A builder of thick turret punch presses needs a tool holder for one station of the upper turret. The holder guides the punch tool, keeps it from turning and lifts it clear of the sheet after each hit. The punching force passes through the tool, not the holder. Setters lower the tool in by hand from above, and it must find its angle before its weight comes to rest. Oil mist and scale are always present.

**Fixed neighbours.** Heights are from the turret's top face and angles from the direction of the turret's centre.
- Turret: bore 105 H7, plate 35 mm thick, the holder may not project below it. Six M6 class 12.9 cap screws, tightened to 15 N·m, sit on a 118 mm circle at ±44°, ±111.5° and ±155.5°.
- Next stations: boundary planes 59 mm from the axis, converging at 20° toward the turret's centre.
- Punch guide: 85.725 mm (3-3/8 in) across, 100 mm long under a 116 mm flange, with a 10 H7 keyway, 4 mm deep, facing the turret's centre.
- Ram: the flange's underside waits at 62 mm and travels 18 mm down. An overstroke must not harm the lifting parts.

The maker is a small toolmaking shop that works in lots of fifty and has no money for forming dies.

| Target | Limit |
|---|---|
| Volume | 400 a year |
| Works cost | 260 euros |
| Mass | 3.5 kg |
| Tool held at waiting height | 8 kg |
| Rate at full travel | 200 hits/min |
| Life of lifting parts | 10 million hits |
| Side load from nibbling | 5 kN |
| Torque on tool | 40 N·m |
| Play on a full-size guide | 0.06 mm |
| Punch axis off turret bore's axis | 0.05 mm |
| Angle adjustment at set-up | ±0.25° |
| Repair of lifting parts | From above, holder in place, hexagon keys only |

# The design

## What the holder really carries

The punching force bypasses the holder, which leaves three loads:
- **Side load:** 5 kN at the tool's foot, carried by the bore.
- **Torque:** 40 N·m on the keyway. At about 41 mm from the axis this is 40 / 0.041 = 1 kN on a key's flank.
- **Weight:** 8 kg, or 78 N, held up while the turret turns.

The flange waits at 62 mm and travels 18 mm, so the body's top face goes at 62 − 18 = 44 mm. An overstroke then lands on solid steel.

## A long guide in a short station

The body is a flanged sleeve. A flange alone would guide the tool over 44 mm. A spigot reaching 31 mm into the 35 mm turret plate makes that 75 mm and also centres the holder. The same play then tilts the punch 44/75 as much.

The bore is 85.75 H6, which leaves 0.025 to 0.047 mm on a full-size guide. A relief 15 mm long and 0.5 mm deep stores oil between two lands, each about 29.5 mm long.

The flange is 132 mm across, leaving 1.5 mm of rim outside the screw counterbores. Two flats 58 mm from the axis stay 1 mm inside the neighbours' planes.

| Body | For | Against |
|---|---|---|
| Aluminium with a hard liner | Light | Extra part and fit; steel already meets 3.5 kg |
| Soft steel with a hardened bush | Cheap outer part | Second part, press fit and more grinding against the cost limit |
| One piece of 42CrMo4, hardened | Bore, spigot and seat ground on one part | Thin walls must survive the quench |

The single piece wins.

## Lifting 8 kg within 62 mm

| Option | At the brief's limits | Result |
|---|---|---|
| One large spring round the guide | 11.1 mm lies between bore and screw heads; 3 mm walls leave a 5 mm slot | Upper guide land becomes a 3 mm tube under the side load |
| Rubber pads | 18 mm at 25% squeeze needs 72 mm of pad | Taller than the 62 mm available |
| Four sprung pins in blind pockets | 15 mm pockets leave at least 3.6 mm to the bore and its relief | Chosen |

The pockets sit on a 109 mm circle at ±30° and ±136°, between the mounting screws and mostly under the guide's flange.

Each spring has 1.1 mm wire, 9.3 mm outside diameter, 27 active coils and 86 mm free length. Its rate is 81,500 × 1.1⁴ / (8 × 8.2³ × 27) = 1.0 N/mm. Fitted at 58.5 mm it pushes with 27.5 N, so four give 110 N. At flush they give 182 N.

The pins are not evenly spaced. The rear pair carries 55% of the tool, or 21.4 N a pin, still below 27.5 N. The tool therefore stays at full height up to about 10.3 kg.

The soft spring needs depth. Its 29 coils are solid at 31.9 mm, and the 40 mm pocket with a 2 mm seat leaves 40.5 mm at flush. A pocket 10 mm shallower would drive the same spring solid.

The hollow pin guides the spring. It is 39.5 mm long in the 40 mm pocket, so it can sink 0.5 mm below flush before it bottoms.

## Keeping the pins in, and getting them out

A retaining ring's lugs don't fit in the 1.75 mm between stem and pocket. A cover plate would be another flat, hard part, pierced for every screw and pin. Instead, an M5 countersunk screw stands beside each pocket. Its head overhangs the pin's collar by 1.07 mm, and a 45° chamfer on the collar meets the head's cone. Removing one screw frees one pin and spring from above.

## A key that leaves the bore grindable

A key left standing in the bore would block the grinding wheel, so the key is separate and pressed in after grinding. A plain round shank could turn. This one is 8 mm across with two flats 6.5 mm apart, which hold the key parallel to the bore.

The key starts 1.5 mm below the mouth. The 100 mm guide finds it some 80 mm before its flange reaches the pins.

The weakest section is the 6.3 mm neck. With 1 kN acting 3 mm away, bending is 3,000 / (π × 6.3³ / 32) = 122 MPa, low for hardened tool steel.

## Making fifty at a time

| Piece | Material | Process | What it asks of the shape |
|---|---|---|---|
| Body | 42CrMo4 | Turned from heavy tube, milled, drilled, hardened to 48 HRC, blackened, ground; key hole wire-cut | Relief at the shoulder for the wheel; radii in counterbores and pocket floors; threads cut before hardening |
| Lifter, 4 | 42CrMo4 | Turned and drilled from bar, hardened, blackened | Play taken off the collar, so pocket and collar both stay unground |
| Key | Tool steel O1 | Turned, milled, hardened, blackened, ground | Neck under the head; flats and flanks ground in one setting |
| Spring, 4 | Spring steel wire | Coiled, stress-relieved, ends ground, shot-peened, preset | Guided inside the pin |
| Stop screw, 4 | Bought | ISO 10642 M5 × 10 | Head sunk 0.2 mm below the top face |

Tube saves boring out a solid core, and 400 a year would not repay forging dies.

## From the bore outwards

1. Wash and gauge the body.
2. Start the key from inside the bore. Press it home with a drift through the 8.5 mm hole opposite. A like hole behind the key lets it be driven out.
3. Stand a greased spring in each pocket and put a pin over it.
4. Hold each pin down and drive in its stop screw with thread lock.
5. Check that every pin returns, then pass a master guide through the bore.

## Check against the brief

| Target | Verdict |
|---|---|
| 400 a year | Not shown: it takes eight lots of fifty, without forming dies, but the shop's hours for a lot have to be worked out |
| 260 euros | Not costed. Tube stock, unground pockets, bought screws and a one-piece body serve it, but the sum must be done before release, with the closer grinding and the new stop in it |
| 3.5 kg | Met: about 3.0 kg; the body is 360 cm³ × 7.85 g/cm³ = 2.8 kg |
| Turret bore, plate and neighbours | Met: 105 h6 spigot, 31 mm deep; flats 1 mm inside the planes |
| 62 mm height, 18 mm travel | To be tested: 62 and 18 mm as drawn, but the tolerances and dents of the bought screw heads shift the pins' upper stop |
| Overstroke | Met when clean: the flange lands on the body; pins bottom 0.2 to 0.8 mm below flush over the tolerances. Not shown with scale: 0.2 mm of it on a pocket's floor can put the ram's force on a pin, so a way to keep it out or clear it has to be found |
| 8 kg held up | Met: 21.4 N on the worst pin against 27.5 N |
| 200 hits/min | To be tested. Mean net lift of 68 N gives 8.5 m/s² and an 18 mm rise in 65 ms; half a cycle is 150 ms. Oil drag is not counted |
| 10 million hits | Missed by the stop screws, which dent and are renewed. For the springs, to be tested. Estimated spring fatigue factor is 1.36 peened, and about 1.0 without peening |
| 5 kN side load | Met: with the load at the guide's foot, 56 mm below the turret's face, the lower land takes 5 × 85 / 44.5 = 9.6 kN, or 9,600 / (85.75 × 29.5) = 3.8 MPa mean. Six screws at about 12.5 kN give 7.5 kN of friction at 0.1 |
| 40 N·m | Met for strength: 122 MPa in the key's neck; screw friction holds about 440 N·m. Wear is to be tested: the key's straight flank is only 4 mm long, so it bears 1,000 / (4 × 2.5) = 100 MPa |
| 0.06 mm play | Met: 0.047 mm at most when new |
| 0.05 mm axis offset | Missed at the extreme limits: 0.057 / 2 from the spigot fit, 0.005 from the bore's position and 0.047 / 2 from the guide's play make 0.057 mm, before any tilt of the guide. Spigot and bore must both be ground to closer limits, and the bore made smaller too, worked out with that tilt included; this costs grinding time and leaves less room for oil and scale, so whether the guide still runs freely is to be tested |
| ±0.25° | Missed at the extreme limits. The 7 mm holes and 11 mm counterbores leave about 0.4 mm, or 0.39°, less the hole position errors, and the general tolerance alone allows about 0.3 mm of these. As 0.25° takes 0.26 mm, the holes need a position limit that leaves this free, with the turret's own errors counted |
| Repair from above | Met: one socket screw per pin |
| Oil and scale | To be tested: there are no seals, so the holder relies on oil and cleaning |

Weak spots:
- The stop screw's head is softer than the collar and meets it on a line 1.5 mm long. It dents, and is renewed as a wear part. To last as long as the brief asks, the stop must be as hard as the collar and meet it on a face instead of a line; its form has to be worked out and run on test, and it may cost a made part in place of a bought one.
- With the smallest standard head and all the play, the overlap falls to about 0.6 mm.
- Walls of 1.4 mm remain between the stop screws' threads and the pockets, and 1.5 mm between some counterbores and pockets. They need care in the quench.

The model that follows still has the old spigot and bore limits and the countersunk stop screws, and no position limit on the mounting holes. All three changes hold up its release, as each answers a missed target.

design.py (build123d, millimetres) builds the pieces and their assembly, and ends with product, the parts list, where each made piece names the folder of its shop programs. Its other words: bodies: what moves as one, the first standing still; joins: how the copies of a body hold; joints: a tree, each at 0 in the pose drawn; stops: copies that meet at the end of a range; springs: their two ends; order: each copy with the way it comes from, and how far; show: about six seconds of the product at work; part_of: the larger machine; yearly: how many are made in a year; spec: the ratings, loads, sizes and flows of such a product; tolerances: datums, sizes and fits that matter, by piece.

FILE: design.py
"""Upper tool holder of a thick turret punch press: a keyed guide sleeve with four sprung tool lifters."""
from math import radians, sqrt, tan

from build123d import *


# Body: z = 0 is the shoulder that seats on the turret; angles count from the key, at +x
GUIDE_D, KEYWAY_W = 3.375 * IN, 10  # the 3-3/8 in punch guide and its keyway
BORE_D = GUIDE_D + 0.025  # running play, even on a guide of full size
FLANGE_D, FLANGE_H = 132, 44
SPIGOT_D, SPIGOT_L = 105, 31  # centres the holder in the turret's station bore
LEAD_L, LEAD_DROP, NOSE_CHAMFER = 6, 0.3, 0.8  # starts the spigot in that bore
UNDERCUT_W, UNDERCUT_DEPTH, UNDERCUT_R = 1.5, 0.6, 0.5  # grinding relief in the spigot
UNDERCUT_D, UNDERCUT_RAMP = 109, 3  # and in the shoulder, where it runs out at the tool's lead angle
RELIEF_Z, RELIEF_L, RELIEF_DEPTH = -1, 15, 0.5  # oil room between the two guide lands
FLAT_AT, FLAT_ANGLES = 58, (80, -80)  # the flats clear the neighbouring stations
EDGE, BREAK = 0.5, 0.3  # lead-in chamfers, and broken edges

BOLT_CIRCLE, BOLT_ANGLES = 118, (44, 111.5, 155.5, -155.5, -111.5, -44)
BOLT_HOLE_D, CBORE_D, CBORE_DEPTH = 7, 11, 7.5  # for the press's ISO 4762 M6 screws
CBORE_R = 0.4  # against quench cracks, and still clear of the screw's head

LIFTER_CIRCLE, LIFTER_ANGLES = 109, (30, 136, -136, -30)
POCKET_D = 15
POCKET_DEPTH, FLOOR_R = 40, 0.75  # its floor is the lifter's lower stop
SEAT_D, SEAT_DEPTH = 11, 2  # centres the spring's foot

# Stop screw, ISO 10642 M5: its head overhangs the pocket and catches the lifter's collar
SCREW_CIRCLE, SCREW_ANGLES = 105, (18, 124, -124, -18)
SCREW_D, SCREW_PITCH, HEAD_CONE_D, HEAD_D = 5, 0.8, 11.2, 10  # the head to its theoretical sharp edge, and over its real rim
SOCKET_AF, SOCKET_DEPTH, HEAD_SUNK = 3, 2.3, 0.2
SINK_D = HEAD_CONE_D + 2 * HEAD_SUNK
SCREW_L, THREAD_DEPTH, CORE_DEPTH = 10, 12, 15

# Lifter: z = 0 is its foot; the punch guide's flange rests on its top
STEM_D, VENT_D, PROUD = 11.5, 5, 18
OVERTRAVEL = 0.5  # it can sink below flush, so the ram's force lands on the body
STROKE, LIFTER_L = PROUD + OVERTRAVEL, POCKET_DEPTH - OVERTRAVEL
COLLAR_D, COLLAR_CHAMFER = POCKET_D - 0.15, 1.2  # slides in the pocket, with play enough to leave both unground
SPRING_BORE_D, CAP_T = 9.7, 1.5  # guides and seats the spring

# Spring: shot-peened, preset, ends ground; a full hit works it from 510 to 850 MPa
WIRE_D, SPRING_D, SPRING_COILS, SPRING_FREE = 1.1, 9.3, 27, 86  # the four lift with 110 N at rest
SPRING_FITTED = SEAT_DEPTH + STROKE + LIFTER_L - CAP_T

# Key: z = 0 is where its flanks meet the bore's wall
KEY_W, KEY_L, KEY_T = KEYWAY_W - 0.02, 14, 3  # runs in the punch guide's keyway
KEY_Z, CROSS_HOLE_D = FLANGE_H - 8.5, 8.5  # a drift presses the key in through the hole opposite
CROSS_HOLE_DEPTH = 9  # the like hole behind the key, through which it is driven out
KEY_HOLE_D, KEY_HOLE_AF = 8, 6.5  # two flats hold the key parallel to the bore's axis
SHANK_D, SHANK_AF, SHANK_L = KEY_HOLE_D + 0.025, KEY_HOLE_AF + 0.02, 14  # press fit
TIP_L, TIP_DROP = 2, 0.9  # its lead-in
NECK_D, NECK_W = KEY_HOLE_AF - 0.2, 1.5  # grinding relief under the head
BACK_SLOPE = (KEY_W + KEY_HOLE_AF) / 2 / BORE_D  # the head's back is coned to bed on the curved wall


def on_circle(diameter, angles, z=0):
    return [Vector(diameter / 2, 0, z).rotate(Axis.Z, angle) for angle in angles]


ROOT_D = SPIGOT_D - 2 * UNDERCUT_DEPTH
UNDERCUT_SUNK = (UNDERCUT_D - ROOT_D) / 2 * tan(radians(UNDERCUT_RAMP))
FLOOR_Z = FLANGE_H - POCKET_DEPTH
KEY_X = sqrt(BORE_D**2 - KEY_W**2) / 2
BOLTS = on_circle(BOLT_CIRCLE, BOLT_ANGLES, FLANGE_H)
POCKETS = on_circle(LIFTER_CIRCLE, LIFTER_ANGLES, FLANGE_H)
SCREWS = on_circle(SCREW_CIRCLE, SCREW_ANGLES, FLANGE_H)
# At the top of the stroke the collar's chamfer lies on the cone of the screw's head
COLLAR_L = LIFTER_L - PROUD + COLLAR_CHAMFER - (SINK_D + COLLAR_D) / 2 + (POCKETS[0] - SCREWS[0]).length
UP, DOWN = (Align.CENTER, Align.CENTER, Align.MIN), (Align.CENTER, Align.CENTER, Align.MAX)


def rims(part, diameter, z):
    circles = part.edges().filter_by(GeomType.CIRCLE).filter_by_position(Axis.Z, z - 0.01, z + 0.01)
    return [edge for edge in circles if abs(2 * edge.radius - diameter) < 0.01]


def make_body():
    bore, spigot, core = BORE_D / 2, SPIGOT_D / 2, (SCREW_D - SCREW_PITCH) / 2
    with BuildPart() as body:
        with BuildSketch():  # flange
            Circle(FLANGE_D / 2)
            for angle in FLAT_ANGLES:
                with PolarLocations(FLAT_AT, 1, angle):
                    Rectangle(FLANGE_D, FLANGE_D, align=(Align.MIN, Align.CENTER), mode=Mode.SUBTRACT)
        extrude(amount=FLANGE_H)
        chamfer(body.edges().filter_by(Plane.XY), BREAK)
        with BuildSketch(Plane.XZ):  # spigot
            Polygon((0, 0), (0, -SPIGOT_L), (spigot - LEAD_DROP - NOSE_CHAMFER, -SPIGOT_L),
                    (spigot - LEAD_DROP, NOSE_CHAMFER - SPIGOT_L), (spigot, LEAD_L - SPIGOT_L), (spigot, -UNDERCUT_W),
                    (ROOT_D / 2, UNDERCUT_DEPTH - UNDERCUT_W), (ROOT_D / 2, 0), align=None)
        revolve(axis=Axis.Z)
        with BuildSketch(Plane.XZ):  # undercut in the shoulder
            Polygon((ROOT_D / 2, 0), (UNDERCUT_D / 2, 0), (ROOT_D / 2, UNDERCUT_SUNK), align=None)
        revolve(axis=Axis.Z, mode=Mode.SUBTRACT)
        fillet(rims(body, ROOT_D, UNDERCUT_SUNK), UNDERCUT_R)
        Hole(bore)
        chamfer(rims(body, BORE_D, FLANGE_H) + rims(body, BORE_D, -SPIGOT_L), EDGE)
        with BuildSketch(Plane.XZ):  # relief in the bore
            with Locations((bore + RELIEF_DEPTH / 2, RELIEF_Z + RELIEF_L / 2)):
                Trapezoid(RELIEF_L, RELIEF_DEPTH, 45, rotation=-90)
        revolve(axis=Axis.Z, mode=Mode.SUBTRACT)
        with Locations(BOLTS):
            CounterBoreHole(BOLT_HOLE_D / 2, CBORE_D / 2, CBORE_DEPTH)
        fillet(rims(body, CBORE_D, FLANGE_H - CBORE_DEPTH), CBORE_R)
        with Locations(POCKETS):
            Hole(POCKET_D / 2, POCKET_DEPTH)
            Hole(SEAT_D / 2, POCKET_DEPTH + SEAT_DEPTH)
        fillet(rims(body, POCKET_D, FLOOR_Z) + rims(body, SEAT_D, FLOOR_Z - SEAT_DEPTH), FLOOR_R)
        chamfer(rims(body, POCKET_D, FLANGE_H), BREAK)
        with Locations(SCREWS):
            CounterSinkHole(SCREW_D / 2, SINK_D / 2, THREAD_DEPTH, 90)
            Hole(core, CORE_DEPTH)
            with Locations((0, 0, -CORE_DEPTH)):  # 118 degree drill point
                Cone(0, core, 0.6 * core, align=DOWN, mode=Mode.SUBTRACT)
        across = Plane(origin=(FLANGE_D / 2, 0, KEY_Z), x_dir=(0, 1, 0), z_dir=(1, 0, 0))
        with BuildSketch(across):  # key hole
            Circle(KEY_HOLE_D / 2)
            Rectangle(KEY_HOLE_AF, KEY_HOLE_D, mode=Mode.INTERSECT)
        extrude(amount=-FLANGE_D / 2, mode=Mode.SUBTRACT)
        with Locations(across):  # drift holes, behind the key and opposite it
            Hole(CROSS_HOLE_D / 2, CROSS_HOLE_DEPTH)
        with Locations(across.offset(-FLANGE_D / 2)):
            Cylinder(CROSS_HOLE_D / 2, FLANGE_D, align=DOWN, mode=Mode.SUBTRACT)
    return body.part


def make_lifter():
    with BuildPart() as lifter:
        Cylinder(COLLAR_D / 2, COLLAR_L, align=UP)
        chamfer(lifter.edges().filter_by(GeomType.CIRCLE), COLLAR_CHAMFER)
        Cylinder(STEM_D / 2, LIFTER_L, align=UP)
        Cylinder(SPRING_BORE_D / 2, LIFTER_L - CAP_T, align=UP, mode=Mode.SUBTRACT)
        Hole(VENT_D / 2)
        chamfer(rims(lifter, SPRING_BORE_D, 0), EDGE)
        chamfer(lifter.edges().group_by(Axis.Z)[-1], BREAK)
    return lifter.part


def key_back(radius):
    return (radius - KEY_W / 2) * BACK_SLOPE


def make_key():
    shank, neck = SHANK_D / 2, NECK_D / 2
    with BuildPart() as key:
        with BuildSketch():
            SlotOverall(KEY_L, KEY_W)
        extrude(amount=KEY_T)
        chamfer(key.edges().group_by(Axis.Z)[-1], EDGE)
        extrude(key.faces().sort_by(Axis.Z)[0], NECK_W / 2)
        Box(KEY_L, SHANK_AF, SHANK_L, align=DOWN)
        with BuildSketch(Plane.XZ):  # turned outline: lead-in, shank, neck and coned back
            Polygon((0, KEY_T), (0, -SHANK_L), (shank - TIP_DROP, -SHANK_L), (shank, TIP_L - SHANK_L), (shank, -NECK_W),
                    (neck, -NECK_W), (neck, key_back(neck)), (KEY_L, key_back(KEY_L)), (KEY_L, KEY_T), align=None)
        revolve(axis=Axis.Z, mode=Mode.INTERSECT)
    return key.part


def make_spring():
    with BuildPart() as spring:
        Cylinder(SPRING_D / 2, SPRING_FITTED, align=UP)
        Hole(SPRING_D / 2 - WIRE_D)
    return spring.part


def make_stop_screw():
    with BuildPart() as screw:
        with BuildSketch(Plane.XZ):
            Polygon((0, 0), (0, -SCREW_L), (SCREW_D / 2, -SCREW_L), (SCREW_D / 2, (SCREW_D - HEAD_CONE_D) / 2),
                    (HEAD_D / 2, (HEAD_D - HEAD_CONE_D) / 2), (HEAD_D / 2, 0), align=None)
        revolve(axis=Axis.Z)
        chamfer(rims(screw, SCREW_D, -SCREW_L), EDGE)
        with BuildSketch():
            RegularPolygon(SOCKET_AF / 2, 6, major_radius=False)
        extrude(amount=-SOCKET_DEPTH, mode=Mode.SUBTRACT)
    return screw.part


POSE = Plane(origin=(0, 0, FLAT_AT), x_dir=Vector(0, -1, 0).rotate(Axis.X, 90 - FLAT_ANGLES[0]), z_dir=(-1, 0, 0))
LIFTER_FEET = on_circle(LIFTER_CIRCLE, LIFTER_ANGLES, FLOOR_Z + STROKE)
SPRING_SEATS = on_circle(LIFTER_CIRCLE, LIFTER_ANGLES, FLOOR_Z - SEAT_DEPTH)


def posed(point):
    return list(POSE.from_local_coords(point))


if __name__ == "__main__":
    body, key, lifter, spring, screw = make_body(), make_key(), make_lifter(), make_spring(), make_stop_screw()
    lying = Location(POSE)
    assembly = Compound(children=[
        lying * body,  # Body-1
        lying * Location((KEY_X, 0, KEY_Z), (0, -90, 0)) * key,  # Key-1
        *[lying * Location(seat) * spring for seat in SPRING_SEATS],  # Spring
        *[lying * Location(foot) * lifter for foot in LIFTER_FEET],  # Lifter
        *[lying * Location(hole - (0, 0, HEAD_SUNK)) * screw for hole in SCREWS],  # Stop screw, thread lock
    ])

NUMBERS = range(1, len(LIFTER_ANGLES) + 1)
TOP = list(POSE.z_dir)
product = {
    "name": "Thick turret punch tool holder",
    "yearly": 400,
    "part_of": "turret punch press",
    "pieces": {
        # Ground faces are bright, and only the rest stays black
        "Body": {"folder": "body", "material": "alloy steel 42CrMo4", "finish": "blackened steel"},
        "Key": {"folder": "key", "material": "tool steel O1", "finish": "blackened steel"},
        "Lifter": {"folder": "lifter", "material": "alloy steel 42CrMo4", "finish": "blackened steel"},
        "Spring": {"folder": "spring", "material": "spring steel", "finish": "steel"},  # EN 10270-1 DH wire
        "Stop screw, thread lock": {"bought": f"ISO10642 M{SCREW_D}x{SCREW_L}", "finish": "blackened steel"},
    },
    "bodies": {"holder": ["Body-1"], **{f"lifter {n}": [f"Lifter-{n}"] for n in NUMBERS}},
    "joins": [["Key-1", "Body-1", "press"]],
    # Each lifter is also free to turn in its pocket
    "joints": [{"name": f"lift {n}", "type": "slide", "on": "holder", "moves": f"lifter {n}",
                "at": posed(foot), "axis": TOP, "range": [-STROKE, 0]} for n, foot in zip(NUMBERS, LIFTER_FEET)],
    "stops": [{"joint": f"lift {n}", "at": at, "between": [f"Lifter-{n}", other]}
              for n in NUMBERS for at, other in ((0, f"Stop screw, thread lock-{n}"), (-STROKE, "Body-1"))],
    "springs": [{"copy": f"Spring-{n}", "from": ["holder", posed(seat)],
                 "to": [f"lifter {n}", posed(seat + (0, 0, SPRING_FITTED))]} for n, seat in zip(NUMBERS, SPRING_SEATS)],
    "order": [
        {"put": ["Body-1"]},
        {"put": ["Key-1"], "path": [list(POSE.x_dir * -KEY_X), list(POSE.z_dir * FLANGE_H)]},
        {"put": [f"Spring-{n}" for n in NUMBERS], "from": TOP, "travel": FLANGE_H},
        {"put": [f"Lifter-{n}" for n in NUMBERS], "from": TOP, "travel": SPRING_FITTED},
        {"put": [f"Stop screw, thread lock-{n}" for n in NUMBERS], "from": TOP, "travel": FLANGE_H},
    ],
    "show": [{"move": {f"lift {n}": to for n in NUMBERS}, "seconds": 1} for to in (-PROUD, 0) * 3],
    "spec": {
        "size": [SPIGOT_L + FLANGE_H + PROUD, FLANGE_D, None],
        "grams": 3000,
        "mates": [["Body-1", f"punch guide {GUIDE_D:g}"], ["Body-1", f"turret spigot {SPIGOT_D}"],
                  ["Body-1", f"PCD {BOLT_CIRCLE}"], ["Key-1", f"punch guide keyway {KEYWAY_W}"]],
        "loads": [  # estimated side load of nibbling on the bore, and the punch's torque on the key
            {"on": "Body-1", "newtons": 5000, "way": list(-POSE.y_dir), "at": posed((0, -BORE_D / 2, FLANGE_H / 2))},
            {"on": "Key-1", "newtons": 1000, "way": list(-POSE.y_dir), "at": posed((KEY_X - KEY_T / 2, KEY_W / 2, KEY_Z))},
        ],
    },
    "tolerances": {
        "Body": {"general": "ISO 2768-mK",
                 "datums": [[BOLT_CIRCLE / 2, 0, 0], [0, SPIGOT_D / 2, -SPIGOT_L / 2], [KEY_X + SHANK_L / 2, KEY_HOLE_AF / 2, KEY_Z]],
                 "features": [{"at": [0, 0, -SPIGOT_L / 2], "d": SPIGOT_D, "size": "h6", "ra": 0.8},
                              *({"at": [0, 0, z], "d": BORE_D, "size": "H6", "position": 0.01, "ra": 0.4}
                                for z in (FLANGE_H / 2, -SPIGOT_L / 2)),
                              {"at": [KEY_X + SHANK_L / 2, 0, KEY_Z], "d": KEY_HOLE_D, "size": "H6", "position": 0.01},
                              *({"at": [KEY_X + SHANK_L / 2, side * KEY_HOLE_AF / 2, KEY_Z], "place": 0.004} for side in (1, -1)),
                              {"at": [BOLT_CIRCLE / 2, 0, FLANGE_H], "place": 0.1},  # top face, then pockets and their floors
                              *({"at": [p.X, p.Y, FLANGE_H / 2], "d": POCKET_D, "size": "H10", "position": 0.1, "ra": 1.6} for p in POCKETS),
                              *({"at": [p.X + (POCKET_D + SEAT_D) / 4, p.Y, FLOOR_Z], "place": 0.1} for p in POCKETS)]},
        "Key": {"general": "ISO 2768-mK", "datums": [[SHANK_D / 2, 0, -SHANK_L / 2]],
                "features": [{"at": [SHANK_D / 2, 0, -SHANK_L / 2], "size": "h5"},  # shank, then its flats and the flanks
                             *({"at": [0, side * SHANK_AF / 2, -SHANK_L / 2], "place": 0.004} for side in (1, -1)),
                             *({"at": [0, side * KEY_W / 2, KEY_T / 2], "place": 0.004, "ra": 0.4} for side in (1, -1))]},
        "Lifter": {"general": "ISO 2768-fH", "datums": [[SEAT_D / 2, 0, 0], [COLLAR_D / 2, 0, COLLAR_L / 2]],
                   "features": [{"at": [COLLAR_D / 2, 0, COLLAR_L / 2], "size": "h9", "ra": 0.8},
                                {"at": [0, 0, COLLAR_L / 2], "d": SPRING_BORE_D, "size": "H11"},
                                {"at": [SPRING_BORE_D / 2, 0, LIFTER_L], "place": 0.1}]},
    },
}
